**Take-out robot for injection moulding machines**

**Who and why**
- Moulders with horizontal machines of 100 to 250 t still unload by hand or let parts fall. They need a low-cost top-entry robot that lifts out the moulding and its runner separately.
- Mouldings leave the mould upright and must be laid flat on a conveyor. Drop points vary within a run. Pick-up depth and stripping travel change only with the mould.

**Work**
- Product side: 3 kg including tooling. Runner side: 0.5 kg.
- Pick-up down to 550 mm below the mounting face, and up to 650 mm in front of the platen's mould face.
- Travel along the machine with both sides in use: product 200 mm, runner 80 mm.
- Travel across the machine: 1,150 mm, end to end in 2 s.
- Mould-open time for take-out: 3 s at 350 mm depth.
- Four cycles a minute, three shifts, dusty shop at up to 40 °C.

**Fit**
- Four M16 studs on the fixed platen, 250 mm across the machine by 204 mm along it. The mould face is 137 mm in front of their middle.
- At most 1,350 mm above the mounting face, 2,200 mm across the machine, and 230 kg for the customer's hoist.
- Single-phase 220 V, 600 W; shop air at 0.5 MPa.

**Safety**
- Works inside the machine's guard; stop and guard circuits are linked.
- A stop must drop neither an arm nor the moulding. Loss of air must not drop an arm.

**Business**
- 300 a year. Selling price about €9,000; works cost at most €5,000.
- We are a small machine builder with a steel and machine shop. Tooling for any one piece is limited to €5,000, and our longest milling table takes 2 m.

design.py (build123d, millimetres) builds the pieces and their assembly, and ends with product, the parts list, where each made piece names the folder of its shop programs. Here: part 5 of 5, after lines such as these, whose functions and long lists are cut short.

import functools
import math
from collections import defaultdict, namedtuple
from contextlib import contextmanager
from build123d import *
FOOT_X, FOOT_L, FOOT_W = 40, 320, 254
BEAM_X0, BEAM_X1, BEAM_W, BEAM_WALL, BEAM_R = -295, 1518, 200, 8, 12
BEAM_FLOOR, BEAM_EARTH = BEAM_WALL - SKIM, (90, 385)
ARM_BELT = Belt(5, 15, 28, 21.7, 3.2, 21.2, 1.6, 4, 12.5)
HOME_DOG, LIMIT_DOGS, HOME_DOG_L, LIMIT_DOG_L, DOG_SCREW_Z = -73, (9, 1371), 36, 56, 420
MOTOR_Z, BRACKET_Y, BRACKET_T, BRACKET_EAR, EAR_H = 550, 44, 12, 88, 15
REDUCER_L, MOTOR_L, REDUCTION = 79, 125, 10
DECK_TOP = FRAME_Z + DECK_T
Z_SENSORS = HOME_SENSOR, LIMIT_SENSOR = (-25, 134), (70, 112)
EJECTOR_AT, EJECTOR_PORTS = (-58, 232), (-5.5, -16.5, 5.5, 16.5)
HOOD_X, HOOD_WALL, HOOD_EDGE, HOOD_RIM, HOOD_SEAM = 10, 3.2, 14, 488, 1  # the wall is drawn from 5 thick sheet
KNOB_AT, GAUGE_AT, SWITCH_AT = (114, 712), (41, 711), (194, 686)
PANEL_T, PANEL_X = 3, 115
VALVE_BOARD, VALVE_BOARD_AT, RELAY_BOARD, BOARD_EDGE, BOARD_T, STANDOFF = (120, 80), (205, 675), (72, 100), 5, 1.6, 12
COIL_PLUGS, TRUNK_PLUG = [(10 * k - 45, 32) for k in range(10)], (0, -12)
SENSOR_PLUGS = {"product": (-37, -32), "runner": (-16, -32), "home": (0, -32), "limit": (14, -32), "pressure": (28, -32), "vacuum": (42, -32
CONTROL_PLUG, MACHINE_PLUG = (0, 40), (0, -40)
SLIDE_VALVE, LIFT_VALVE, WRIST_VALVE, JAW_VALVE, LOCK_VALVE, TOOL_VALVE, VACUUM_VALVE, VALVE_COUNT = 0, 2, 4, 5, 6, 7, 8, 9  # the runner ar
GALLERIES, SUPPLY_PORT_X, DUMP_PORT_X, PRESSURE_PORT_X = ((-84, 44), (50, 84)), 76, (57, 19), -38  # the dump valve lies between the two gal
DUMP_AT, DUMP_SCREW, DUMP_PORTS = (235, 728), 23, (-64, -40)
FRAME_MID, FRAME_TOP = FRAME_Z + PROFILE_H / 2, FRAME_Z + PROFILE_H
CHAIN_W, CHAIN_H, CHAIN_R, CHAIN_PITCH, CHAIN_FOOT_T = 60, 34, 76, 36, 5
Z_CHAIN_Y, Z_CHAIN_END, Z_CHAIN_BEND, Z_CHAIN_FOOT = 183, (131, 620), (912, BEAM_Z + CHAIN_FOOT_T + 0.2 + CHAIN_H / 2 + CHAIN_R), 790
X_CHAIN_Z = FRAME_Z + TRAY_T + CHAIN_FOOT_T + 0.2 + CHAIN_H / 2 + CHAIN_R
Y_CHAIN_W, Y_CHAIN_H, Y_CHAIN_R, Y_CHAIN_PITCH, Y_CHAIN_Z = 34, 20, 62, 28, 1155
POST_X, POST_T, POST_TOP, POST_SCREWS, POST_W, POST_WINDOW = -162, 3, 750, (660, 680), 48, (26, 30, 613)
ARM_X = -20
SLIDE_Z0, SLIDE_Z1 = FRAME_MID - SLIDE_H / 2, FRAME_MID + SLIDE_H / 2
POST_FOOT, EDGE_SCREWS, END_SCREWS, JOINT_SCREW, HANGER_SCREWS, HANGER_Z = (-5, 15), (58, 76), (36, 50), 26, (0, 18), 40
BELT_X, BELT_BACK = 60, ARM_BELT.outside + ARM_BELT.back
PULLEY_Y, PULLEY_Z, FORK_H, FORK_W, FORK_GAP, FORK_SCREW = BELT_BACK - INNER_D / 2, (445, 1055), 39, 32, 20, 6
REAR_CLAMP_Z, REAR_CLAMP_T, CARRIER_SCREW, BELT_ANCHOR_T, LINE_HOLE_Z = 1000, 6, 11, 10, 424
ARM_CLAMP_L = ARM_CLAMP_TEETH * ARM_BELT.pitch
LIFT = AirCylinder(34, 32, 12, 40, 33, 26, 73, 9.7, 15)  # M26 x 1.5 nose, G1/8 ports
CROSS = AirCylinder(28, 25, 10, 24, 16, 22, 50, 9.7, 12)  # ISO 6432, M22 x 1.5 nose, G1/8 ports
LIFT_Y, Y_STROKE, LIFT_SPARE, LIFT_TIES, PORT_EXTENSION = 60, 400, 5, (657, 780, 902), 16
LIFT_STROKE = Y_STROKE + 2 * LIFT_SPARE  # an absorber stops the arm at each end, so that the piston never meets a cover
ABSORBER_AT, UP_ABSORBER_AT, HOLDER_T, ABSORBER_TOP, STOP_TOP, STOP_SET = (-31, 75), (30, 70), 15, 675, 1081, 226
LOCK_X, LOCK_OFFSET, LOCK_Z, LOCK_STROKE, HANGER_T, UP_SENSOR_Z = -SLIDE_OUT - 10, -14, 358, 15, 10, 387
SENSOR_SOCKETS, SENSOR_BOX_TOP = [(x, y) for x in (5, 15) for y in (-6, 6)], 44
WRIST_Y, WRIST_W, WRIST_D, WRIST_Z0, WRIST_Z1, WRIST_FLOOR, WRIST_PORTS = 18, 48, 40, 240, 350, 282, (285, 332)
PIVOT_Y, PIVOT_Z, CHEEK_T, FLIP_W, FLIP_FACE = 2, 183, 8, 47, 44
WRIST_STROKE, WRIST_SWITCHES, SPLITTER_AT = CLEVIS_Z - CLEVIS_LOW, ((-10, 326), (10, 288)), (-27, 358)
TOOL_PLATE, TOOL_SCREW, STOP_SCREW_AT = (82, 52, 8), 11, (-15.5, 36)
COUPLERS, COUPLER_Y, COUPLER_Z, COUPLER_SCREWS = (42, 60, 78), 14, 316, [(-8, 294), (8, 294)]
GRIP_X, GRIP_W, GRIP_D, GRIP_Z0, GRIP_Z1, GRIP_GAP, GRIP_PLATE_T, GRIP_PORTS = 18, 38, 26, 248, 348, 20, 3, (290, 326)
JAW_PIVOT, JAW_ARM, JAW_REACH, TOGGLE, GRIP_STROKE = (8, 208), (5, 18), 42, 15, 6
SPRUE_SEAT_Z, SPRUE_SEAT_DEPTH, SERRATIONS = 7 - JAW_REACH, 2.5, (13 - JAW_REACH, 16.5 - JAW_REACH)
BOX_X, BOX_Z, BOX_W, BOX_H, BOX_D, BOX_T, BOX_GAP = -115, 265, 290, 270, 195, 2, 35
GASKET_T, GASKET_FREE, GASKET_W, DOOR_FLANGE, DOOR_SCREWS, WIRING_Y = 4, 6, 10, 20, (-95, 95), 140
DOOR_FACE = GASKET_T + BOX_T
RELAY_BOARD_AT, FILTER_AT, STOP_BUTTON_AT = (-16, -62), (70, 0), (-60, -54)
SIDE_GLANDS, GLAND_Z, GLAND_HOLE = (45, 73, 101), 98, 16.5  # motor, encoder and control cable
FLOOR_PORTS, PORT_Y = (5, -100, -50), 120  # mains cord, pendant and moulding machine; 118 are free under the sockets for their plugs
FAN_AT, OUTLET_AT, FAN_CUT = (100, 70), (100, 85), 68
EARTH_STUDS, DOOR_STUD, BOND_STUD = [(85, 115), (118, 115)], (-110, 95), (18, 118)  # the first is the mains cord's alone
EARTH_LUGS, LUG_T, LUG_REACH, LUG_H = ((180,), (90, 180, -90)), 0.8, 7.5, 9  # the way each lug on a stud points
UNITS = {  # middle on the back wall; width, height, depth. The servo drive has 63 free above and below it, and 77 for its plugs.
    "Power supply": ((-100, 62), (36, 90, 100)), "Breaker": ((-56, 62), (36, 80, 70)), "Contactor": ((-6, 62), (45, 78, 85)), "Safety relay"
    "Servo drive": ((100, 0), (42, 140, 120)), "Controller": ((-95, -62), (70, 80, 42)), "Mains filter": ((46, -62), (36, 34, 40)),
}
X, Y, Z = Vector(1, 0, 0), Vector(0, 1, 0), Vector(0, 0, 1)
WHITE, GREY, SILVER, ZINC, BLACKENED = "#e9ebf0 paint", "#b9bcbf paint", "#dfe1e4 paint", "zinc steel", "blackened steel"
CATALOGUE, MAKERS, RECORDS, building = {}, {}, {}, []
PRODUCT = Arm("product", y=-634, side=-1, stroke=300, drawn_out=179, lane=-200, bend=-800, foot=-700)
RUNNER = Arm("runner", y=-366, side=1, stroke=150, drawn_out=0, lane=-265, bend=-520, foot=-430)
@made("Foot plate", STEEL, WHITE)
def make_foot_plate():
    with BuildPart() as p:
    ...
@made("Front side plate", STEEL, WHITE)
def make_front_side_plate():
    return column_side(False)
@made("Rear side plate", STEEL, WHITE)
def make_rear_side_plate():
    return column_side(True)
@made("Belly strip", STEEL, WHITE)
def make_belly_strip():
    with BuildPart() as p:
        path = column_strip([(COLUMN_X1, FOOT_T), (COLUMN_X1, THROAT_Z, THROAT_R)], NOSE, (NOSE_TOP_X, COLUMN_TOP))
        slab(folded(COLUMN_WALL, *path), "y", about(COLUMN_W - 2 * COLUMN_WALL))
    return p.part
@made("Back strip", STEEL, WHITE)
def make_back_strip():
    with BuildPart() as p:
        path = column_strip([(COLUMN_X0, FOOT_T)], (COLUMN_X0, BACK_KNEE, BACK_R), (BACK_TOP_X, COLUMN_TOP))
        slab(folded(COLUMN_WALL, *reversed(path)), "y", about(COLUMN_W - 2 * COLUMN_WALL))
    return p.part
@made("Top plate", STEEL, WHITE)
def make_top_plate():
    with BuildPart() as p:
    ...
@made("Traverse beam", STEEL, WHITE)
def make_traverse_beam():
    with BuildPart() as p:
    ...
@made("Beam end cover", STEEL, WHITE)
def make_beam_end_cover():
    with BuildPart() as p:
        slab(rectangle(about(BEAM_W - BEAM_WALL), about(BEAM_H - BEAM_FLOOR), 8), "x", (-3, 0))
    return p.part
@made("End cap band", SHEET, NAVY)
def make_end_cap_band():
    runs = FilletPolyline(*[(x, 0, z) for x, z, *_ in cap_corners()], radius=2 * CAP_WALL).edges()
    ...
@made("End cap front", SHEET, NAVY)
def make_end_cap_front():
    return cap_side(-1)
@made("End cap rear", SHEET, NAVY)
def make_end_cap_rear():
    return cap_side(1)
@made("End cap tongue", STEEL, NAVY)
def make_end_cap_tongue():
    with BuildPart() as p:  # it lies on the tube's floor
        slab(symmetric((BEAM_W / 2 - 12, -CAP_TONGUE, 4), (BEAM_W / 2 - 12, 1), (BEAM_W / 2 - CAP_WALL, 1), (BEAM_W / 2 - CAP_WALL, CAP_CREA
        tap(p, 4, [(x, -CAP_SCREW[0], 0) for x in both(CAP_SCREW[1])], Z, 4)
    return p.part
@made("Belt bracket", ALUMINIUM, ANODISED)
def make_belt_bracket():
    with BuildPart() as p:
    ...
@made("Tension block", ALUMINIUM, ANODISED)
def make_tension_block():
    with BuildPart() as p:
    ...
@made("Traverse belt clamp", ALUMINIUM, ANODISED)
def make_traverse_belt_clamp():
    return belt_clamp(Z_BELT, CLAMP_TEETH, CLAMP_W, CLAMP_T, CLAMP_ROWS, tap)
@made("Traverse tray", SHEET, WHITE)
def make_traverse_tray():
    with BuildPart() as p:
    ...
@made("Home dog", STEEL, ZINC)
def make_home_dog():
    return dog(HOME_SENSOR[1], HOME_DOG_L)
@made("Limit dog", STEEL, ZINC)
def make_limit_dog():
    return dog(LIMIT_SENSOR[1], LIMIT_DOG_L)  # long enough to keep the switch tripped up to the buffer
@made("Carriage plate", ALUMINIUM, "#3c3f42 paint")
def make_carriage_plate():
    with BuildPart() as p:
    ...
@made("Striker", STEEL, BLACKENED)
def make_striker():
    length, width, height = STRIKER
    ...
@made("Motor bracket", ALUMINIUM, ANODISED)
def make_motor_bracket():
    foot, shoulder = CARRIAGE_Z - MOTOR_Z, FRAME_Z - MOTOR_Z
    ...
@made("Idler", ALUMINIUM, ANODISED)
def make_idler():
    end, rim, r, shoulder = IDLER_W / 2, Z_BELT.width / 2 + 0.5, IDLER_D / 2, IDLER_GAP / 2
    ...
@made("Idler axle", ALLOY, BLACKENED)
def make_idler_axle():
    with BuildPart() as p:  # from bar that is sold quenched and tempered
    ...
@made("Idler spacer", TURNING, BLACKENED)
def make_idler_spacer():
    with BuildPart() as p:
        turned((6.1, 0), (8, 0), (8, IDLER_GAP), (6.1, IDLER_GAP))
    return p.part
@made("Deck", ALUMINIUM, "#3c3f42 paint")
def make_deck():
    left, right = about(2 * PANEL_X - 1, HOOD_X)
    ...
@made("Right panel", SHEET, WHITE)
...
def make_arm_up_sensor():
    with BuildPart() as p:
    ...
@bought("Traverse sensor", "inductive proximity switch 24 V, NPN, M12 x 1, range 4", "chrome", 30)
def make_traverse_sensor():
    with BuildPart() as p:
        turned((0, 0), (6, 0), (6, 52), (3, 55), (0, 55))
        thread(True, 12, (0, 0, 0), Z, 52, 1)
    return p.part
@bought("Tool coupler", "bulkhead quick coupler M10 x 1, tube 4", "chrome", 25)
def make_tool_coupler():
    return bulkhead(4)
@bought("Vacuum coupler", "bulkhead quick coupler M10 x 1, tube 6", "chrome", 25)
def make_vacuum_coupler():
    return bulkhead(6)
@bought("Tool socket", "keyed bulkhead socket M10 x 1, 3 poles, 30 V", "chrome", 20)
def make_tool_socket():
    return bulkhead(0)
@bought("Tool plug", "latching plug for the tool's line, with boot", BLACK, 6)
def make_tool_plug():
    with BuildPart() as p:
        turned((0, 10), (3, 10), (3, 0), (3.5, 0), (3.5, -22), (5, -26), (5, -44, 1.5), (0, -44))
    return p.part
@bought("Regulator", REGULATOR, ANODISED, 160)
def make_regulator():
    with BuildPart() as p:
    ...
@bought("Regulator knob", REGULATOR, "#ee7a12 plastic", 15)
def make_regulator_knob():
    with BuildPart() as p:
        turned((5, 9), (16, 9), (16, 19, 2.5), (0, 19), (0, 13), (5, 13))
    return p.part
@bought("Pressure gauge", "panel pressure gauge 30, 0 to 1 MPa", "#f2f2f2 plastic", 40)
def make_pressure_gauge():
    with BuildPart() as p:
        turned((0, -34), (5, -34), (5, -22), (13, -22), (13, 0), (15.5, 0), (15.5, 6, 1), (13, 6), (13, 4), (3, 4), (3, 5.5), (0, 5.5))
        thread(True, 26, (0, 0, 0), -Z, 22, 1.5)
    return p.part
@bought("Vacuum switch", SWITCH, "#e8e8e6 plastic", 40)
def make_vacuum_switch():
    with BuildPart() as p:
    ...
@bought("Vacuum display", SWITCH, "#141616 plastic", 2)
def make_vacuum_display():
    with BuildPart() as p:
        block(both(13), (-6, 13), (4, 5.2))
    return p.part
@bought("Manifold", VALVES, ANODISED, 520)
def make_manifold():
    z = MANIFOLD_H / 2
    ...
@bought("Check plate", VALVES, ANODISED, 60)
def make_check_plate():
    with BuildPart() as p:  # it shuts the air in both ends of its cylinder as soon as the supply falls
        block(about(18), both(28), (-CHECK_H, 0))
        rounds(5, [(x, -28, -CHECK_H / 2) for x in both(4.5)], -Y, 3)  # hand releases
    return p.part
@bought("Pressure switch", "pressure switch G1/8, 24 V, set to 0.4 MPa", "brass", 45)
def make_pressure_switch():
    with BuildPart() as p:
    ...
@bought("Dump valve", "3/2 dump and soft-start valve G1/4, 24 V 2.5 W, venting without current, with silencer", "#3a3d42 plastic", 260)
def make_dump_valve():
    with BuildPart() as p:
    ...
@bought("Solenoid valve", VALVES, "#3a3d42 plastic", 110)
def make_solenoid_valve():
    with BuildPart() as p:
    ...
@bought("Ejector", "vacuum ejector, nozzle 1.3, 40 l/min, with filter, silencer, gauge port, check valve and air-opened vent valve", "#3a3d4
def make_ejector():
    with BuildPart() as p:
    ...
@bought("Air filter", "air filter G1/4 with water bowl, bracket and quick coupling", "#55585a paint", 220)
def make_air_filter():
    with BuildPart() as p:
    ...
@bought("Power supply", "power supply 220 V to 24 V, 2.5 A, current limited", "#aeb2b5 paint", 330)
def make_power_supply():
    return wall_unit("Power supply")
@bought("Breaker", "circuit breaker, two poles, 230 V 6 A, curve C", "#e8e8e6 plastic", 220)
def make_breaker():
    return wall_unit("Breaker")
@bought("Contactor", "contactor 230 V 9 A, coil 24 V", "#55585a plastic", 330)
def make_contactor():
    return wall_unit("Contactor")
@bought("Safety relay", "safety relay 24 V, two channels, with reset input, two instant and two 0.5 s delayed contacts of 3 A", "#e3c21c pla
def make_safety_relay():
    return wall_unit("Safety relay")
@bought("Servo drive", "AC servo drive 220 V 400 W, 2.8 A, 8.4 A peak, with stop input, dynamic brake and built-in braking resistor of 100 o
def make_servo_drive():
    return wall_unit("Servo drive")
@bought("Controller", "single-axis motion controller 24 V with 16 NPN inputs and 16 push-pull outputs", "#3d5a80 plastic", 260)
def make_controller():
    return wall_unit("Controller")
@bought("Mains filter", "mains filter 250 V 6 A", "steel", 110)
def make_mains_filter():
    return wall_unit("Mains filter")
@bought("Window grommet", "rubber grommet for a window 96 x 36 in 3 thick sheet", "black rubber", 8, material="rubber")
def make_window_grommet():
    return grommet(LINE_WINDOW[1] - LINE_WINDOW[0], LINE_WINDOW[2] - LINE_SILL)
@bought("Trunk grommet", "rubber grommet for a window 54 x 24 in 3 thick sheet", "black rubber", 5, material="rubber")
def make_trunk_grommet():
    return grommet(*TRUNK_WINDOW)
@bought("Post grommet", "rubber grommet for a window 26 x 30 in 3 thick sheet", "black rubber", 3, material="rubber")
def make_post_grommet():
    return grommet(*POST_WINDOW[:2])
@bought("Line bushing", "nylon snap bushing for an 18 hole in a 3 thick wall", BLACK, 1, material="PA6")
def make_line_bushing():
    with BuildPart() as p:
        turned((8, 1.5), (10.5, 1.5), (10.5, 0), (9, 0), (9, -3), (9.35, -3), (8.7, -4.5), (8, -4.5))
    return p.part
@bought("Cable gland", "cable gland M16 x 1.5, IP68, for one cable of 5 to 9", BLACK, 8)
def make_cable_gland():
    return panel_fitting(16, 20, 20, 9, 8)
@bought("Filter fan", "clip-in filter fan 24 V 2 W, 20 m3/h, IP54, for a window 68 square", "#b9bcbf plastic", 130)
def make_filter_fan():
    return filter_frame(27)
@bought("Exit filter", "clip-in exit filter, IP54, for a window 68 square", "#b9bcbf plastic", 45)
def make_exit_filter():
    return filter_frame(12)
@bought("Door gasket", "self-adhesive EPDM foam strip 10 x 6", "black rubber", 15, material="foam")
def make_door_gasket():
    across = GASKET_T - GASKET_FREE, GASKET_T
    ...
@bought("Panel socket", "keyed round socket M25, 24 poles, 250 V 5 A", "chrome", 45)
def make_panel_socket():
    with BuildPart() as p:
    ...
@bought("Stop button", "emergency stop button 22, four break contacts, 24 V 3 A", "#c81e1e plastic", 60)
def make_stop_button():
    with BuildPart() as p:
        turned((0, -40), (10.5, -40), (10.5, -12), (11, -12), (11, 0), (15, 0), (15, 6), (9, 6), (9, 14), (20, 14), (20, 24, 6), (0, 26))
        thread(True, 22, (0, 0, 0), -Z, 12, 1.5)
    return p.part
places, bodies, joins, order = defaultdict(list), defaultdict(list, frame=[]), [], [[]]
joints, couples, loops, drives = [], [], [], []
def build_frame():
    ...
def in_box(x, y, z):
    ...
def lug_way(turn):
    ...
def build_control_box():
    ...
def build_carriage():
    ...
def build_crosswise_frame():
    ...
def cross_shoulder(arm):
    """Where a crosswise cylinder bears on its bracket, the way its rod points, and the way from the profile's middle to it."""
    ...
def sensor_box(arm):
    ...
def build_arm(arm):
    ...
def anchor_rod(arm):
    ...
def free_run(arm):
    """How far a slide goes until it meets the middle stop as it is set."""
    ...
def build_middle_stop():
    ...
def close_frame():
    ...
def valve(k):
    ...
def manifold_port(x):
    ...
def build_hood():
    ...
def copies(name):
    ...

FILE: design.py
# ---------------------------------------------------------------- cables and air lines
# 220 V, 3 A: mains cord > breaker (6 A) > filter > contactor > servo drive (2.8 A, 8.4 A peak); filter > power supply.
# Earth: the cord's goes to a stud of its own in the box; from a second stud wires go to the door's stud, the power supply and the servo drive, and a third, outside, is strapped to the beam.
# 24 V, 2.5 A from the power supply > safety relay, box fan, controller and relay board, and through the control cable (25 cores) to the valve board and its fuses. The loads take 2 A.
# Stop circuit: both channels of the safety relay run in series through the door's stop button, the pendant's stop button, and the moulding machine's stop and guard contacts.
#   When one opens, the relay drops and stays out until the pendant's reset is pressed. At once it takes the 24 V from the dump valve, which vents all six cylinder drives,
#   and opens the servo drive's stop input and a controller input; the traverse brakes in 0.1 s. After 0.5 s it drops the contactor and the 24 V of valves 1 to 7,
#   so that no valve reverses while there is air. The slides can then be pushed aside by hand. Two more contacts of each button lie in the moulding machine's own stop circuit.
# Servo motor: the drive's U, V, W and earth, 4 x 0.75 mm2. Its encoder: the drive's feedback input, 5 V. The traverse is level and has no holding brake.
#   The drive's own braking resistor, 100 ohm 40 W, takes the carriage's energy at each stop.
# Nine valve coils, 24 V 0.1 A each: a transistor with a freewheel diode for each on the valve board. The dump valve's coil has a diode there, and no transistor.
#   Valves 1 to 7, valves 8 and 9, and the dump valve have three different series of plug, so that no coil can be plugged past the stop circuit.
# The valve board's ten inputs, 24 V: home, limit, pressure and vacuum switches; by one trunk cable from each slide's sensor box, the product arm's arm-up switch,
#   tool sensor and two wrist switches, and the runner arm's arm-up and gripper switches.
# Moulding machine (mould open, permits, stop, guard) and hand pendant (data, stop, reset): the two sockets under the box.
#   Each permit's relay lies between a controller output and 0 V, so that it drops when the output is off or open.
# Air, 0.5 MPa: coupling > filter > regulator > the manifold's short gallery > dump valve > its long gallery > valves > throttles.
#   On the long gallery valves 1 and 2 work the slides, 3 and 4 the lifts, 5 the wrist, 6 the gripper and 7 both locks, by a twin fitting.
#   On the short one 8 works the tool's grip and 9 the ejector, so that a stop does not drop the moulding. Valves 7 and 8 have their second port plugged.
#   Without current valve 9 feeds the ejector, so that a power cut does not drop a vacuum-held moulding either; with current it opens the ejector's vent valve instead.
#   Valve 8 feeds the tool's grip only with current, so a moulding gripped by air can fall in a power cut.
# When the air fails or is dumped, the check plates under valves 3 to 6 shut it in the lifts, the wrist and the gripper, which stay where they are.
# Locks: valve 7 holds the pins back. The pressure switch has it vent them at 0.4 MPa, before a loaded arm can sink (0.3 MPa), and they are drawn again only when both arms are lifted.
#   An arm that was down rises past its pin, which drops in under the catch.
# Vacuum: through the 6 tube the switch reads -28 kPa with the cups open; it is set to -60.
BLUE, DARK, YELLOW, ORANGE = "#3f86d8 plastic", "black rubber", "#d6c92f plastic", "#d8621a plastic"
TOOL_LINE_SLOTS = (-4.4, -2), (-4.2, 3), (0.4, 4), (4.2, -2.2), (4.6, 3.2), (-1.2, -4.9)  # where each lies in the inner arm's bushing; the fourth is the vacuum tube's


def lay(d, finish, *path):
    """A line through corners, each on the body last named; a corner's fourth number is its radius."""
    corners = []
    for item in path:
        if isinstance(item, str):
            body = item
        else:
            x, y, z, *radius = item
            corners.append((body, Vector(x, y, z), radius[0] if radius else 4 * d))
    legs = [b - a for (_, a, _), (_, b, _) in zip(corners, corners[1:])]
    ways = [leg.normalized() for leg in legs]
    wanted = [0, *(r * math.tan(math.radians(a.get_angle(b)) / 2) for (_, _, r), a, b in zip(corners[1:], ways, ways[1:])), 0]
    room = [min(1, leg.length / (a + b + 1e-9)) for leg, a, b in zip(legs, wanted, wanted[1:])]
    through = []
    for (body, at, _), back, on, cut, before, after in zip(corners, ways[:1] + ways, ways + ways[-1:], wanted, [1] + room, room + [1]):
        for point, way in ((at - back * cut * min(before, after), back), (at + on * cut * min(before, after), on)):
            if not through or (point - Vector(through[-1][1])).length > 1:
                through.append([body, [round(v, 2) for v in point], [round(v, 3) for v in way]])
    return {"d": d, "finish": finish, "through": through}


def terminal(name, up, across=0):
    """From a unit's terminal ledge out to the wiring plane behind the door."""
    (x, z), (_, height, depth) = UNITS[name]
    return [in_box(x + across, y, z + up * (height / 2 - 6)) for y in (BOX_T + depth - 14, WIRING_Y)]


def box_wiring():
    def wire(d, finish, start, end):
        return lay(d, finish, "frame", *start, *reversed(end))

    def relay_plug(x, y):
        return [in_box(RELAY_BOARD_AT[0] + x, depth, RELAY_BOARD_AT[1] - y) for depth in (STANDOFF + BOARD_T, 70)]

    def port(k, across=0, depth=0, rise=30):
        return [in_box(FLOOR_PORTS[k] + across, PORT_Y + depth, z - BOX_H / 2) for z in (12 if k else -60, rise + 12)]

    def fan_lead(across, rise):
        return [in_box(FAN_AT[0] + across, y, z - BOX_H / 2) for y, z in ((FAN_AT[1] + 28, 27), (FAN_AT[1] + 28, rise), (WIRING_Y, rise))]

    def stop_contact(across, z=0):
        return [in_box(STOP_BUTTON_AT[0] + across, BOX_D + DOOR_FACE - y, STOP_BUTTON_AT[1] + z) for y in (40, 58)]

    def lug(at, up, turn, layer, out):
        """From a lug's barrel, out to so far from the metal."""
        return [at + lug_way(turn) * LUG_REACH + up * rise for rise in (layer * LUG_T + LUG_H, out)]

    def earth(stud, k):
        return lug(in_box(EARTH_STUDS[stud][0], BOX_T, EARTH_STUDS[stud][1]), Y, EARTH_LUGS[stud][k], k + 1, WIRING_Y - BOX_T)

    cord_end = in_box(FLOOR_PORTS[0], PORT_Y, -70)
    return [
        wire(2.5, YELLOW, earth(1, 0), lug(in_box(DOOR_STUD[0], BOX_D + GASKET_T, DOOR_STUD[1]), -Y, -90, 1, 32)),
        wire(2.5, YELLOW, earth(1, 1), terminal("Power supply", 1, 8)),
        wire(2.5, YELLOW, earth(1, 2), terminal("Servo drive", 1, 14)),
        wire(2.5, YELLOW, lug(in_box(BOX_W / 2, *BOND_STUD), X, -90, 1, BEAM_EARTH[0] - LUG_REACH - BOX_X - BOX_W / 2), lug(Vector(BEAM_EARTH[0], BEAM_W / 2, BEAM_EARTH[1]), Y, 180, 1, 18)),
        wire(7, DARK, port(0)[:1], [cord_end]),
        wire(4, DARK, [cord_end, cord_end + Z * 20], terminal("Breaker", -1, -7)),
        wire(2.5, YELLOW, [cord_end, cord_end + Vector(20, WIRING_Y - PORT_Y, 30)], earth(0, 0)),
        wire(4, DARK, terminal("Breaker", -1, 7), terminal("Mains filter", -1)),
        wire(4, DARK, terminal("Mains filter", 1, -8), terminal("Contactor", -1, 10)),
        wire(3, DARK, terminal("Mains filter", 1, 8), terminal("Power supply", -1, 10)),
        wire(4, DARK, terminal("Contactor", 1, 10), terminal("Servo drive", 1, -14)),
        wire(3, ORANGE, terminal("Power supply", -1, -10), terminal("Controller", 1, 10)),
        wire(3, ORANGE, terminal("Power supply", -1), terminal("Safety relay", 1, -5)),
        wire(2, ORANGE, terminal("Controller", -1, -20), fan_lead(-20, 50)),  # 24 V
        wire(2, BLUE, terminal("Controller", -1, -26), fan_lead(-14, 44)),  # 0 V
        wire(4, GREY, terminal("Controller", 1, 26), terminal("Servo drive", -1, -10)),
        wire(4, GREY, terminal("Controller", -1, 26), relay_plug(*CONTROL_PLUG)),
        wire(4, GREY, port(1, -4), terminal("Controller", -1, -8)[:1] + [in_box(UNITS["Controller"][0][0] - 8, 70, -96)]),
        wire(4, GREY, port(2, 4), relay_plug(*MACHINE_PLUG)),
        # the stop circuit
        wire(3, ORANGE, terminal("Safety relay", -1, -6), stop_contact(-5, 4)),
        wire(3, ORANGE, stop_contact(-5, -4), port(1, 3, 4)),
        wire(3, ORANGE, port(1, 3, -4, 20), port(2, -4, -4, 20)),
        wire(3, ORANGE, port(2, -2, 0, 50), terminal("Safety relay", -1, -2)),
        wire(3, ORANGE, stop_contact(5), port(2, -2, 5)),
        wire(2.5, ORANGE, terminal("Safety relay", 1, 0), terminal("Contactor", 1, -10)),
        wire(2.5, ORANGE, terminal("Safety relay", 1, 5), terminal("Servo drive", 1, -8)),
        wire(3, ORANGE, terminal("Safety relay", -1, 2), terminal("Controller", 1, -5)),  # its state, and its two switched rails for the control cable
    ]


def valve_plug(x, y, out=24):
    face = HOOD_X - PANEL_X + STANDOFF + BOARD_T
    return [Vector(face + rise, VALVE_BOARD_AT[0] + x, VALVE_BOARD_AT[1] + y) for rise in (0, out)]


def valve_port(k, port, rise=34):
    return [valve(k) + Vector(0, 16 * port - 8, 39 + z) for z in (0, rise)]


def ejector_port(k, rise=30):
    """Its supply, its vacuum port, the port for the switch and the one that opens its vent valve."""
    return [Vector(EJECTOR_AT[0], EJECTOR_AT[1] + EJECTOR_PORTS[k], DECK_TOP + 44 + z) for z in (0, rise)]

def traverse_lines():
    """From the box along the tray and through the traverse chain into the hood."""
    (bend_x, bend_z), motor_y, right = Z_CHAIN_BEND, BRACKET_Y + BRACKET_T + REDUCER_L, HOOD_X + PANEL_X
    low, sag = bend_z - CHAIN_R, Edge.make_spline([Vector(*at) for at in z_chain_top()], [X, X])

    def trunk(d, finish, start, lane, *end):
        y = Z_CHAIN_Y + lane
        upper = [(at.X, y, at.Y, 300) for at in (sag.position_at(k / 10) for k in range(9, 0, -1))]
        return lay(d, finish, "frame", *start, (start[-1].X + 45, start[-1].Y, low), (260, y, low), (Z_CHAIN_FOOT - 120, y, low), "traverse", (bend_x + CHAIN_R, y, low, CHAIN_R),
                   (bend_x + CHAIN_R, y, bend_z + CHAIN_R, CHAIN_R), *upper, (Z_CHAIN_END[0] + 60, y, Z_CHAIN_END[1]), *end)

    def to_socket(lane, x, z):
        return (x, Z_CHAIN_Y + lane, Z_CHAIN_END[1]), (x, motor_y + z, MOTOR_Z + 34), (8, motor_y + z, MOTOR_Z + 34)

    def out_of_box(k, start):
        """Up from a unit, and through the gland."""
        return [*start, in_box(start[-1].X - BOX_X, SIDE_GLANDS[k], GLAND_Z), in_box(BOX_W / 2 + 20, SIDE_GLANDS[k], GLAND_Z)]

    (drive_x, drive_z), (_, drive_h, _) = UNITS["Servo drive"]
    drive_top = [[in_box(drive_x, y, drive_z + drive_h / 2)] for y in SIDE_GLANDS[:2]]
    controller = [*terminal("Controller", 1, -20), in_box(66, WIRING_Y + 10, 0)]
    air_filter, regulator = in_box(BOX_W / 2 + 25, FILTER_AT[0], FILTER_AT[1] + 32), Vector(right - PANEL_T - 52, *KNOB_AT)
    supply, dump = manifold_port(SUPPLY_PORT_X), [Vector(right - PANEL_T - 50, *DUMP_AT) + Z * z for z in DUMP_PORTS]
    return [
        trunk(7, ORANGE, out_of_box(0, drive_top[0]), -20, *to_socket(-20, 66, 86)),
        trunk(6, DARK, out_of_box(1, drive_top[1]), -11, *to_socket(-11, 86, 112)),
        trunk(8, GREY, out_of_box(2, controller), 0, (20, Z_CHAIN_Y, Z_CHAIN_END[1]), *reversed(valve_plug(*TRUNK_PLUG, 44))),
        trunk(10, BLUE, [air_filter, air_filter + Z * 25, air_filter + Vector(45, 19, 55)], 16, (24, Z_CHAIN_Y + 16, Z_CHAIN_END[1]), (24, *KNOB_AT), regulator),
        lay(10, BLUE, "traverse", regulator + Vector(18, 20, 0), regulator + Vector(18, 56, 0), supply + Y * 76, supply),
        *(lay(10, BLUE, "traverse", manifold_port(x), manifold_port(x) + Y * 70, port - X * reach, port) for x, port, reach in zip(DUMP_PORT_X, dump, (40, 65))),
        lay(4, BLUE, "traverse", regulator + Vector(10, -20, 0), regulator + Vector(10, -30, 0), (right - 64, GAUGE_AT[0] + 25, GAUGE_AT[1]), (right - 64, *GAUGE_AT), (right - 34, *GAUGE_AT)),
    ]


def hood_lines():
    switch, pressure = Vector(HOOD_X + PANEL_X - 28, *SWITCH_AT), manifold_port(PRESSURE_PORT_X) + Y * 36
    dump = Vector(HOOD_X + PANEL_X - PANEL_T - 32, *DUMP_AT)
    coils = [lay(2.5, DARK, "traverse", *valve_plug(*COIL_PLUGS[k], 14 + 2 * k), valve(k) + Vector(0, 90, 14), valve(k) + Vector(0, 66, 14)) for k in range(VALVE_COUNT)]
    sensors = [lay(3, ORANGE, "traverse", (x, y, DOG_SCREW_Z + 87), (x, y, DOG_SCREW_Z + 98), (math.copysign(44, x), y + 20, MOTOR_Z - 30), (math.copysign(44, x), y + 20, 602),
                   *reversed(valve_plug(*SENSOR_PLUGS[name]))) for name, (x, y) in zip(("home", "limit"), Z_SENSORS)]
    return coils + sensors + [
        lay(2.5, DARK, "traverse", *valve_plug(*COIL_PLUGS[-1]), dump - X * 20, dump),
        lay(3, DARK, "traverse", *valve_plug(*SENSOR_PLUGS["pressure"], 40), pressure + Y * 24, pressure),
        lay(6, BLUE, "traverse", *valve_port(VACUUM_VALVE, 1, 70), (-30, 220, 745), *reversed(ejector_port(0, 60))),
        lay(4, BLUE, "traverse", *valve_port(VACUUM_VALVE, 0, 20), (86, 20, 720), (86, 20, 756), (-52, 268, 756), (-52, 268, 640), *reversed(ejector_port(3, 50))),
        lay(4, BLUE, "traverse", *ejector_port(2, 70), switch + Vector(-40, 6, 6), switch + Vector(0, 6, 6)),
        lay(3, DARK, "traverse", *valve_plug(*SENSOR_PLUGS["vacuum"]), switch + Vector(-40, -6, -6), switch + Vector(0, -6, -6)),
    ]


def arm_lines(arm):
    """From the hood along the crosswise tray and through the slide's chain to the cylinders, and on over the arm to the tool."""
    slide, inner, k = arm.body("cross"), arm.body("telescope"), arm is RUNNER
    at, behind = arm.point, arm.y + 60

    def line(d, finish, source, lane, row, *end, fall=0):
        x, r = arm.lane + lane, CHAIN_R - row
        y, z = 164 - 0.66 * (x + 231.5), 527 + row
        down = -56 + 1.5 * row
        return lay(d, finish, "traverse", *source, (down, y, max(source[-1].Z - fall, 590)), (down, y, z), (x, y, z), (x, 40, X_CHAIN_Z - r), (x, arm.foot + 150, X_CHAIN_Z - r),
                   slide, (x, arm.bend - r, X_CHAIN_Z - r, r), (x, arm.bend - r, X_CHAIN_Z + r, r), *end)

    def leave(lane, row, z):
        """Out of the chain and down, behind the arm's middle."""
        x = arm.lane + lane
        return [(x, behind, X_CHAIN_Z + CHAIN_R - row), (x, behind, z)]

    def to_front(lane, row, y, z):
        corner = Vector(arm.lane + lane, at(0, y, 0).Y, z)
        over_profile = -106 + 0.6 * lane
        if arm is PRODUCT:
            return [leave(lane, row, z)[0], (over_profile, behind, 620), (over_profile, corner.Y, z)]
        return [(corner.X, corner.Y, X_CHAIN_Z + CHAIN_R - row), corner + X * 70]

    def socket(size):
        return 1.6 * THROTTLES[size][1]

    def from_box(socket_, rise):
        foot = sensor_box(arm) + arm.way(Vector(*SENSOR_SOCKETS[socket_], SENSOR_BOX_TOP))
        return [foot, foot + Z * rise]

    def over_arm(slot, z, end):
        """From the post's foot through the arm's chain, down the inner arm and out of its bushing."""
        across, rise = TOOL_LINE_SLOTS[slot]
        r, middle, y, out = Y_CHAIN_R + across, ARM_X - Y_CHAIN_R, -1 - rise, LINE_HOLE_Z + rise
        here = at(0, y, 0).Y
        return [(middle - r, here, z), (middle - r, here, 700), arm.body("chain"), (middle - r, here, Y_CHAIN_Z + r, r), arm.body("lift"), (middle + r, here, Y_CHAIN_Z + r, r),
                inner, (*at(across, y, out), 18 if slot == 3 else 12), at(across, -44 - 2 * rise, out), *end]

    def tool_line(d, finish, source, slot, *end):
        lane, z = 8 - 6 * slot, POST_WINDOW[2] + 7.5 - 5.5 * slot
        path = over_arm(slot, z, end)
        return line(d, finish, source, lane, -7, *leave(lane, -7, z), (arm.lane + lane, path[0][1], z), *path)

    def tool_lead(d, finish, socket_, slot, *end):
        start = from_box(socket_, 14)
        return lay(d, finish, slide, *start, *over_arm(slot, start[-1].Z, end))

    tube_y, throttle_y = LIFT_Y + LIFT.outside / 2 + 4.2, LIFT_Y + LIFT.outside / 2 - 2 + PORT_EXTENSION + THROTTLES["large"][2]
    top_port = SLIDE_Z0 + barrel_length(LIFT, LIFT_STROKE) - LIFT.port_at
    lock = Vector(LOCK_X, at(0, sum(HANGER_SCREWS) / 2, 0).Y + LOCK_OFFSET, LOCK_Z)
    into_lock = ([(-132, lock.Y - 24, 446), (-132, lock.Y - 24, LOCK_Z), lock + Vector(-6 - socket("mini"), -24, 0)] if arm is PRODUCT else
                 [(-100, lock.Y + 20, 452), lock + Vector(-6, -24, 80), lock + Vector(-6, -24, socket("mini"))])
    lines = [
        line(8, BLUE, valve_port(LIFT_VALVE + k, 0), -19, 6, *to_front(-19, 6, 112, 600), at(-20, 112, 600), at(BELT_X, tube_y, 600), at(BELT_X, tube_y, LIFT_TIES[-1] + 17),
             at(BELT_X, throttle_y, top_port - socket("large") - 9), at(BELT_X, throttle_y, top_port - socket("large"))),
        line(8, BLUE, valve_port(LIFT_VALVE + k, 1, 44), -7, 6, *to_front(-7, 6, 102, 608), at(-4, 102, 608), at(-4, throttle_y, SLIDE_Z0 + LIFT.port_at),
             at(BELT_X - socket("large"), throttle_y, SLIDE_Z0 + LIFT.port_at)),
        line(4, BLUE, [port + X * (5 * k - 2.5) for port in valve_port(LOCK_VALVE, 0, 70)], 21, -7, *to_front(21, -7, 108, 590), at(-44, 108, 590), at(-44, 108, 450), *into_lock),
        line(5, DARK, valve_plug(*SENSOR_PLUGS[arm.name]), 15, -7, leave(15, -7, 0)[0], (-100, behind, 655), *reversed(from_box(2, 46)), fall=40),
        lay(3, DARK, slide, *from_box(3, 22), at(-52, 15, 631), at(-66, 40, 631), at(-66, 102, 612), at(-50, 102, 590), at(-50, 102, 456), (-132, lock.Y, 452), (-132, lock.Y, UP_SENSOR_Z),
            (LOCK_X - 34, lock.Y, UP_SENSOR_Z)),
    ]
    shoulder, out, up = cross_shoulder(arm)
    ports = [shoulder - out * s + up * (CROSS.outside / 2 - 2 + THROTTLES["small"][2]) for s in (CROSS.port_at, barrel_length(CROSS, arm.stroke) - CROSS.port_at)]
    near, far, tied = ports[0] - X * socket("small"), ports[1] + out * socket("small"), shoulder + up * (CROSS.outside / 2 + 3.2)
    if arm is PRODUCT:
        ways = [[(arm.lane + lane, y, X_CHAIN_Z + CHAIN_R - 6), (-60, y, near.Z)] for lane, y in ((17, near.Y), (6, near.Y + 10))]
        ways[1].append(tied - out * 22)
    else:
        ways = [to_front(lane, 6, 120, z) + [at(x, 120, z), at(x, 120, low)] for lane, z, x, low in ((17, 612, 40, near.Z), (6, 620, 20, 426))]
        ways[0].append(near - X * 40)
        ways[1] += [shoulder - out * 30 + up * 32, tied - out * 52]
    lines += [line(6, BLUE, valve_port(SLIDE_VALVE + k, 0, 26), 17, 6, *ways[0], near),
              line(6, BLUE, valve_port(SLIDE_VALVE + k, 1, 30), 6, 6, *ways[1], Vector(tied.X, far.Y + out.Y * 22, tied.Z), far + out * 6, far)]
    if arm is PRODUCT:
        side = -WRIST_W / 2 - THROTTLES["mini"][2]
        lines += [tool_line(4, DARK, valve_port(WRIST_VALVE, port, 40), port, at(side, -40, z), at(side, WRIST_Y - socket("mini"), z)) for port, z in enumerate(WRIST_PORTS)]
        vacuum, sensor, grip = ([at(x + 4, -42, 380), at(x + 4, COUPLER_Y, 368), at(x, COUPLER_Y, COUPLER_Z + 26), at(x, COUPLER_Y, COUPLER_Z + 16)] for x in COUPLERS)
        lines += [tool_line(6, BLUE, ejector_port(1), 3, *vacuum), tool_lead(3.5, YELLOW, 0, 4, *sensor), tool_line(4, DARK, valve_port(TOOL_VALVE, 0, 70), 2, *grip)]
        front, under = WRIST_Y + WRIST_D / 2, [[at(SPLITTER_AT[0] + x, WRIST_Y + WRIST_D / 2 + 5, SPLITTER_AT[1] - z) for z in (22, 8)] for x in (4, 0, -4)]
        lines += [lay(2.5, DARK, inner, at(x, front + 1, z), at(x, front + 16, z), *end) for (x, z), end in zip(WRIST_SWITCHES, under)]
        lines.append(tool_lead(3, DARK, 1, 5, at(-40, -34, 345), at(-40, -20, 311), under[2][0] - Z * 25, under[2][1]))
    else:
        side, lean = GRIP_X + GRIP_W / 2 + THROTTLES["mini"][2], Vector(0, -0.6, 0.8)
        lines += [tool_line(4, DARK, valve_port(JAW_VALVE, port, 40), port + 1, at(side, 0, z) + lean * reach, at(side, 0, z) + lean * socket("mini")) for port, (z, reach) in enumerate(zip(GRIP_PORTS, (70, 50)))]
        lines.append(tool_lead(3, DARK, 0, 4, at(GRIP_X - 12, -40, 334), at(GRIP_X - 12, -GRIP_D / 2 - 6, 334)))
    return lines


def belt_cord(arm):
    """From the slide's clamp over the upper pulley to the inner arm's clamp."""
    x, r = BELT_X - ARM_BELT.width / 2 - 0.25, BELT_BACK - 0.9
    return lay(0.4, "steel", arm.body("cross"), arm.point(x, PULLEY_Y + r, FRAME_MID + ARM_CLAMP_L / 2 - 1), arm.body("lift"), (*arm.point(x, PULLEY_Y + r, PULLEY_Z[1] + r), r),
               (*arm.point(x, PULLEY_Y - r, PULLEY_Z[1] + r), r), arm.body("telescope"), arm.point(x, PULLEY_Y - r, REAR_CLAMP_Z + ARM_CLAMP_L / 2 - 1))


def cables():
    return box_wiring() + traverse_lines() + hood_lines() + [line for arm in (PRODUCT, RUNNER) for line in arm_lines(arm) + [belt_cord(arm)]]


if __name__ == "__main__":
    build_frame()
    build_control_box()
    build_carriage()
    build_crosswise_frame()
    build_arm(RUNNER)
    anchor_rod(RUNNER)
    build_middle_stop()
    build_arm(PRODUCT)
    anchor_rod(PRODUCT)
    close_frame()
    build_hood()
    assembly = Compound(children=[
        *copies("Foot plate"),  # Foot plate
        *copies("Rear side plate"),  # Rear side plate
        *copies("Belly strip"),  # Belly strip
        *copies("Back strip"),  # Back strip
        *copies("Front side plate"),  # Front side plate
        *copies("Top plate"),  # Top plate
        *copies("Traverse beam"),  # Traverse beam
        *copies("Beam end cover"),  # Beam end cover
        *copies("Home dog"),  # Home dog
        *copies("Limit dog"),  # Limit dog
        *copies("Traverse tray"),  # Traverse tray
        *copies("End cap band"),  # End cap band
        *copies("End cap front"),  # End cap front
        *copies("End cap rear"),  # End cap rear
        *copies("End cap tongue"),  # End cap tongue
        *copies("Control box"),  # Control box
        *copies("Control box floor"),  # Control box floor
        *copies("Control box roof"),  # Control box roof
        *copies("Relay board"),  # Relay board
        *copies("Control box door"),  # Control box door
        *copies("Carriage plate"),  # Carriage plate
        *copies("Striker"),  # Striker
        *copies("Deck"),  # Deck
        *copies("Motor bracket"),  # Motor bracket
        *copies("Idler"),  # Idler
        *copies("Idler spacer"),  # Idler spacer
        *copies("Idler axle"),  # Idler axle
        *copies("Traverse belt clamp"),  # Traverse belt clamp
        *copies("Tension block"),  # Tension block
        *copies("Belt bracket"),  # Belt bracket
        *copies("Left profile"),  # Left profile
        *copies("Profile end plate"),  # Profile end plate
        *copies("Right profile"),  # Right profile
        *copies("Middle stage"),  # Middle stage
        *copies("Depth stop"),  # Depth stop
        *copies("Stop pad"),  # Stop pad
        *copies("Stage bottom plate"),  # Stage bottom plate
        *copies("Stage top plate"),  # Stage top plate
        *copies("Pulley fork"),  # Pulley fork
        *copies("Pulley axle"),  # Pulley axle
        *copies("Inner arm"),  # Inner arm
        *copies("Gripper plate"),  # Gripper plate
        *copies("Catch"),  # Catch
        *copies("Gripper bar"),  # Gripper bar
        *copies("Jaw"),  # Jaw
        *copies("Toggle link"),  # Toggle link
        *copies("Jaw plate"),  # Jaw plate
        *copies("Belt carrier"),  # Belt carrier
        *copies("Belt anchor"),  # Belt anchor
        *copies("Arm belt clamp"),  # Arm belt clamp
        *copies("Slide front plate"),  # Slide front plate
        *copies("Slide side plate"),  # Slide side plate
        *copies("Block shim"),  # Block shim
        *copies("Cylinder mount"),  # Cylinder mount
        *copies("Belt cover"),  # Belt cover
        *copies("Absorber holder"),  # Absorber holder
        *copies("Lock hanger"),  # Lock hanger
        *copies("Post bar"),  # Post bar
        *copies("Chain post"),  # Chain post
        *copies("Chain guide"),  # Chain guide
        *copies("Runner chain bracket"),  # Runner chain bracket
        *copies("Cylinder bracket"),  # Cylinder bracket
        *copies("Rod block"),  # Rod block
        *copies("Middle stop"),  # Middle stop
        *copies("Wrist plate"),  # Wrist plate
        *copies("Wrist head"),  # Wrist head
        *copies("Wrist link"),  # Wrist link
        *copies("Flip rest"),  # Flip rest
        *copies("Flip block"),  # Flip block
        *copies("Tool plate"),  # Tool plate
        *copies("Wrist cheek"),  # Wrist cheek
        *copies("Wrist pin"),  # Wrist pin
        *copies("Coupler bracket"),  # Coupler bracket
        *copies("Product chain bracket"),  # Product chain bracket
        *copies("Tray bar"),  # Tray bar
        *copies("Tip lug"),  # Tip lug
        *copies("Tip plate"),  # Tip plate
        *copies("Crosswise tray"),  # Crosswise tray
        *copies("Left panel"),  # Left panel
        *copies("Valve board"),  # Valve board
        *copies("Valve shelf"),  # Valve shelf
        *copies("Right panel"),  # Right panel
        *copies("Traverse chain bracket"),  # Traverse chain bracket
        *copies("Left hood half"),  # Left hood half
        *copies("Right hood half"),  # Right hood half
        *copies("Traverse rail"),  # Traverse rail
        *copies("Traverse block"),  # Traverse block
        *copies("Grease nipple"),  # Grease nipple
        *copies("Chain foot"),  # Chain foot
        *copies("Box standoff"),  # Box standoff
        *copies("Clinch nut"),  # Clinch nut
        *copies("Earth stud"),  # Earth stud
        *copies("Board standoff"),  # Board standoff
        *copies("Cable gland"),  # Cable gland
        *copies("Panel socket"),  # Panel socket
        *copies("Toothed washer"),  # Toothed washer
        *copies("Earth lug"),  # Earth lug
        *copies("Filter fan"),  # Filter fan
        *copies("Exit filter"),  # Exit filter
        *copies("Power supply"),  # Power supply
        *copies("Breaker"),  # Breaker
        *copies("Contactor"),  # Contactor
        *copies("Safety relay"),  # Safety relay
        *copies("Servo drive"),  # Servo drive
        *copies("Controller"),  # Controller
        *copies("Mains filter"),  # Mains filter
        *copies("Air filter"),  # Air filter
        *copies("Door gasket"),  # Door gasket
        *copies("Stop button"),  # Stop button
        *copies("Traverse sensor"),  # Traverse sensor
        *copies("Reducer housing"),  # Reducer housing
        *copies("Reducer output"),  # Reducer output
        *copies("Reducer input"),  # Reducer input
        *copies("Servo stator"),  # Servo stator
        *copies("Servo rotor"),  # Servo rotor
        *copies("Drive pulley"),  # Drive pulley
        *copies("Traverse belt"),  # Traverse belt
        *copies("Traverse belt loop"),  # Traverse belt loop
        *copies("Buffer"),  # Buffer
        *copies("Crosswise rail"),  # Crosswise rail
        *copies("Guide block"),  # Guide block
        *copies("Arm rail"),  # Arm rail
        *copies("Arm pulley"),  # Arm pulley
        *copies("Arm belt"),  # Arm belt
        *copies("Line bushing"),  # Line bushing
        *copies("Gripper barrel"),  # Gripper barrel
        *copies("Gripper rod"),  # Gripper rod
        *copies("Gripper switch"),  # Gripper switch
        *copies("Mini throttle"),  # Mini throttle
        *copies("Arm chain end"),  # Arm chain end
        *copies("Sensor box"),  # Sensor box
        *copies("Lift absorber"),  # Lift absorber
        *copies("Lift barrel"),  # Lift barrel
        *copies("Lift rod"),  # Lift rod
        *copies("Port extension"),  # Port extension
        *copies("Large throttle"),  # Large throttle
        *copies("Lift tie"),  # Lift tie
        *copies("Lock barrel"),  # Lock barrel
        *copies("Lock pin"),  # Lock pin
        *copies("Arm-up sensor"),  # Arm-up sensor
        *copies("Elbow fitting"),  # Elbow fitting
        *copies("Post grommet"),  # Post grommet
        *copies("Arm chain run"),  # Arm chain run
        *copies("Arm chain loop"),  # Arm chain loop
        *copies("Runner cross barrel"),  # Runner cross barrel
        *copies("Runner cross rod"),  # Runner cross rod
        *copies("Small throttle"),  # Small throttle
        *copies("Cross tie"),  # Cross tie
        *copies("Cross absorber"),  # Cross absorber
        *copies("Slot nut"),  # Slot nut
        *copies("Double slot nut"),  # Double slot nut
        *copies("Wrist barrel"),  # Wrist barrel
        *copies("Wrist rod"),  # Wrist rod
        *copies("Wrist switch"),  # Wrist switch
        *copies("Switch splitter"),  # Switch splitter
        *copies("Vacuum coupler"),  # Vacuum coupler
        *copies("Tool plug"),  # Tool plug
        *copies("Tool socket"),  # Tool socket
        *copies("Tool coupler"),  # Tool coupler
        *copies("Product cross barrel"),  # Product cross barrel
        *copies("Product cross rod"),  # Product cross rod
        *copies("Product crosswise chain"),  # Product crosswise chain
        *copies("Runner crosswise chain"),  # Runner crosswise chain
        *copies("Ejector"),  # Ejector
        *copies("Clinch stud"),  # Clinch stud
        *copies("Window grommet"),  # Window grommet
        *copies("Dump valve"),  # Dump valve
        *copies("Trunk grommet"),  # Trunk grommet
        *copies("Manifold"),  # Manifold
        *copies("Check plate"),  # Check plate
        *copies("Solenoid valve"),  # Solenoid valve
        *copies("Pressure switch"),  # Pressure switch
        *copies("Regulator"),  # Regulator
        *copies("Pressure gauge"),  # Pressure gauge
        *copies("Vacuum switch"),  # Vacuum switch
        *copies("Vacuum display"),  # Vacuum display
        *copies("Traverse chain"),  # Traverse chain
        *copies("Regulator knob"),  # Regulator knob
        *copies("Seam strip"),  # Seam strip
        *copies("Bearing 608 inner ring"),  # Bearing 608 inner ring
        *copies("Bearing 608 outer ring"),  # Bearing 608 outer ring
        *copies("Bearing 6001 inner ring"),  # Bearing 6001 inner ring
        *copies("Bearing 6001 outer ring"),  # Bearing 6001 outer ring
        *copies("Bearing 6801 inner ring"),  # Bearing 6801 inner ring
        *copies("Bearing 6801 outer ring"),  # Bearing 6801 outer ring
        *copies("Button screw M3x6"),  # Button screw M3x6
        *copies("Button screw M4x8"),  # Button screw M4x8
        *copies("Button screw M4x10"),  # Button screw M4x10
        *copies("Button screw M4x12"),  # Button screw M4x12
        *copies("Button screw M4x16"),  # Button screw M4x16
        *copies("Button screw M5x8"),  # Button screw M5x8
        *copies("Button screw M5x10"),  # Button screw M5x10
        *copies("Button screw M5x12"),  # Button screw M5x12
        *copies("Button screw M6x12"),  # Button screw M6x12
        *copies("Button screw M6x20"),  # Button screw M6x20
        *copies("Cap screw M4x8"),  # Cap screw M4x8
        *copies("Cap screw M4x10"),  # Cap screw M4x10
        *copies("Cap screw M4x12"),  # Cap screw M4x12
        *copies("Cap screw M4x16"),  # Cap screw M4x16
        *copies("Cap screw M4x30"),  # Cap screw M4x30
        *copies("Cap screw M5x12"),  # Cap screw M5x12
        *copies("Cap screw M5x14"),  # Cap screw M5x14
        *copies("Cap screw M5x16"),  # Cap screw M5x16
        *copies("Cap screw M5x20"),  # Cap screw M5x20
        *copies("Cap screw M5x22"),  # Cap screw M5x22
        *copies("Cap screw M5x25"),  # Cap screw M5x25
        *copies("Cap screw M5x40"),  # Cap screw M5x40
        *copies("Cap screw M5x50"),  # Cap screw M5x50
        *copies("Cap screw M6x12"),  # Cap screw M6x12
        *copies("Cap screw M6x20"),  # Cap screw M6x20
        *copies("Cap screw M6x25"),  # Cap screw M6x25
        *copies("Cap screw M8x20"),  # Cap screw M8x20
        *copies("Cap screw M8x80"),  # Cap screw M8x80
        *copies("Cap screw M10x25"),  # Cap screw M10x25
        *copies("Dowel 4x18"),  # Dowel 4x18
        *copies("Dowel 5x26"),  # Dowel 5x26
        *copies("Dowel 6x16"),  # Dowel 6x16
        *copies("Dowel 6x40"),  # Dowel 6x40
        *copies("Dowel 8x16"),  # Dowel 8x16
        *copies("Dowel 10x24"),  # Dowel 10x24
        *copies("Jack screw M5x55"),  # Jack screw M5x55
        *copies("Jack screw M6x60"),  # Jack screw M6x60
        *copies("Lock nut M8x1.25"),  # Lock nut M8x1.25
        *copies("Lock nut M10x1"),  # Lock nut M10x1
        *copies("Lock nut M10x1.25"),  # Lock nut M10x1.25
        *copies("Lock nut M12x1"),  # Lock nut M12x1
        *copies("Lock nut M14x1.5"),  # Lock nut M14x1.5
        *copies("Lock nut M16x1.5"),  # Lock nut M16x1.5
        *copies("Lock nut M22x1.5"),  # Lock nut M22x1.5
        *copies("Lock nut M25x1.5"),  # Lock nut M25x1.5
        *copies("Lock nut M26x1.5"),  # Lock nut M26x1.5
        *copies("Lock nut M30x1.5"),  # Lock nut M30x1.5
        *copies("Nut M4"),  # Nut M4
        *copies("Nut M5"),  # Nut M5
        *copies("Nut M6"),  # Nut M6
        *copies("Nut M8"),  # Nut M8
        *copies("Nut M10"),  # Nut M10
        *copies("Retaining clip 6"),  # Retaining clip 6
        *copies("Retaining clip 9"),  # Retaining clip 9
        *copies("Set screw M5x8"),  # Set screw M5x8
        *copies("Shim 8x12"),  # Shim 8x12
        *copies("Shim 12x15"),  # Shim 12x15
        *copies("Tension stud"),  # Tension stud
        *copies("Washer M4"),  # Washer M4
        *copies("Washer M5"),  # Washer M5
        *copies("Washer M10"),  # Washer M10
    ])

    depth = Y_STROKE - STOP_SET
    down, up = {"product lift": depth, "runner lift": depth}, {"product lift": 0, "runner lift": 0}
    between_halves = {arm.body("cross"): free_run(arm) for arm in (PRODUCT, RUNNER)}

    product = {
        "name": "Injection moulding take-out robot",
        "yearly": 300,
        "pieces": {name: CATALOGUE[name] | ({"threads": RECORDS[name]["threads"]} if RECORDS[name]["threads"] else {}) for name in places},
        "bodies": bodies,
        "joins": joins,
        "joints": joints,
        "loops": loops,
        "couples": couples,
        "drives": drives,
        "tools": [{"on": "Tool plate-1", "at": list(PRODUCT.point(0, PIVOT_Y + FLIP_FACE + TOOL_PLATE[2], PIVOT_Z)), "payload_kg": 3},
                  {"on": "Jaw-1", "at": list(RUNNER.point(GRIP_X, 0, JAW_PIVOT[1] + SPRUE_SEAT_Z)), "payload_kg": 0.5}],
        "cables": cables(),
        "order": order[0],
        "show": [
            {"move": between_halves | {"grip": GRIP_STROKE}, "seconds": 0.3},
            {"move": down, "seconds": 0.5},  # into the open mould
            {"move": {"product cross": -PRODUCT.drawn_out, "runner cross": 0}, "seconds": 0.6},
            {"move": {"grip": 0}, "seconds": 0.2},
            {"move": between_halves, "seconds": 0.6},  # strip the moulding and its runner
            {"move": up, "seconds": 0.6},
            {"move": {"traverse": 700, "wrist": 90}, "seconds": 1.2},
            {"move": down, "seconds": 0.6},  # over the conveyor
            {"move": {"grip": GRIP_STROKE}, "seconds": 0.2},
            {"move": up | {"grip": 0}, "seconds": 0.6},
            {"move": {"traverse": 0, "wrist": 0, "product cross": 0, "runner cross": 0}, "seconds": 1.2},
        ],
        "stands": False,
        "mounted": ["Foot plate-1"],
        "edge": [0, -1, FOOT_W / 2 + 10],  # it stands on the fixed platen, and the arms go down in front of it
        "spec": {"grams": 195000, "volts": 220, "watts": 600},
    }
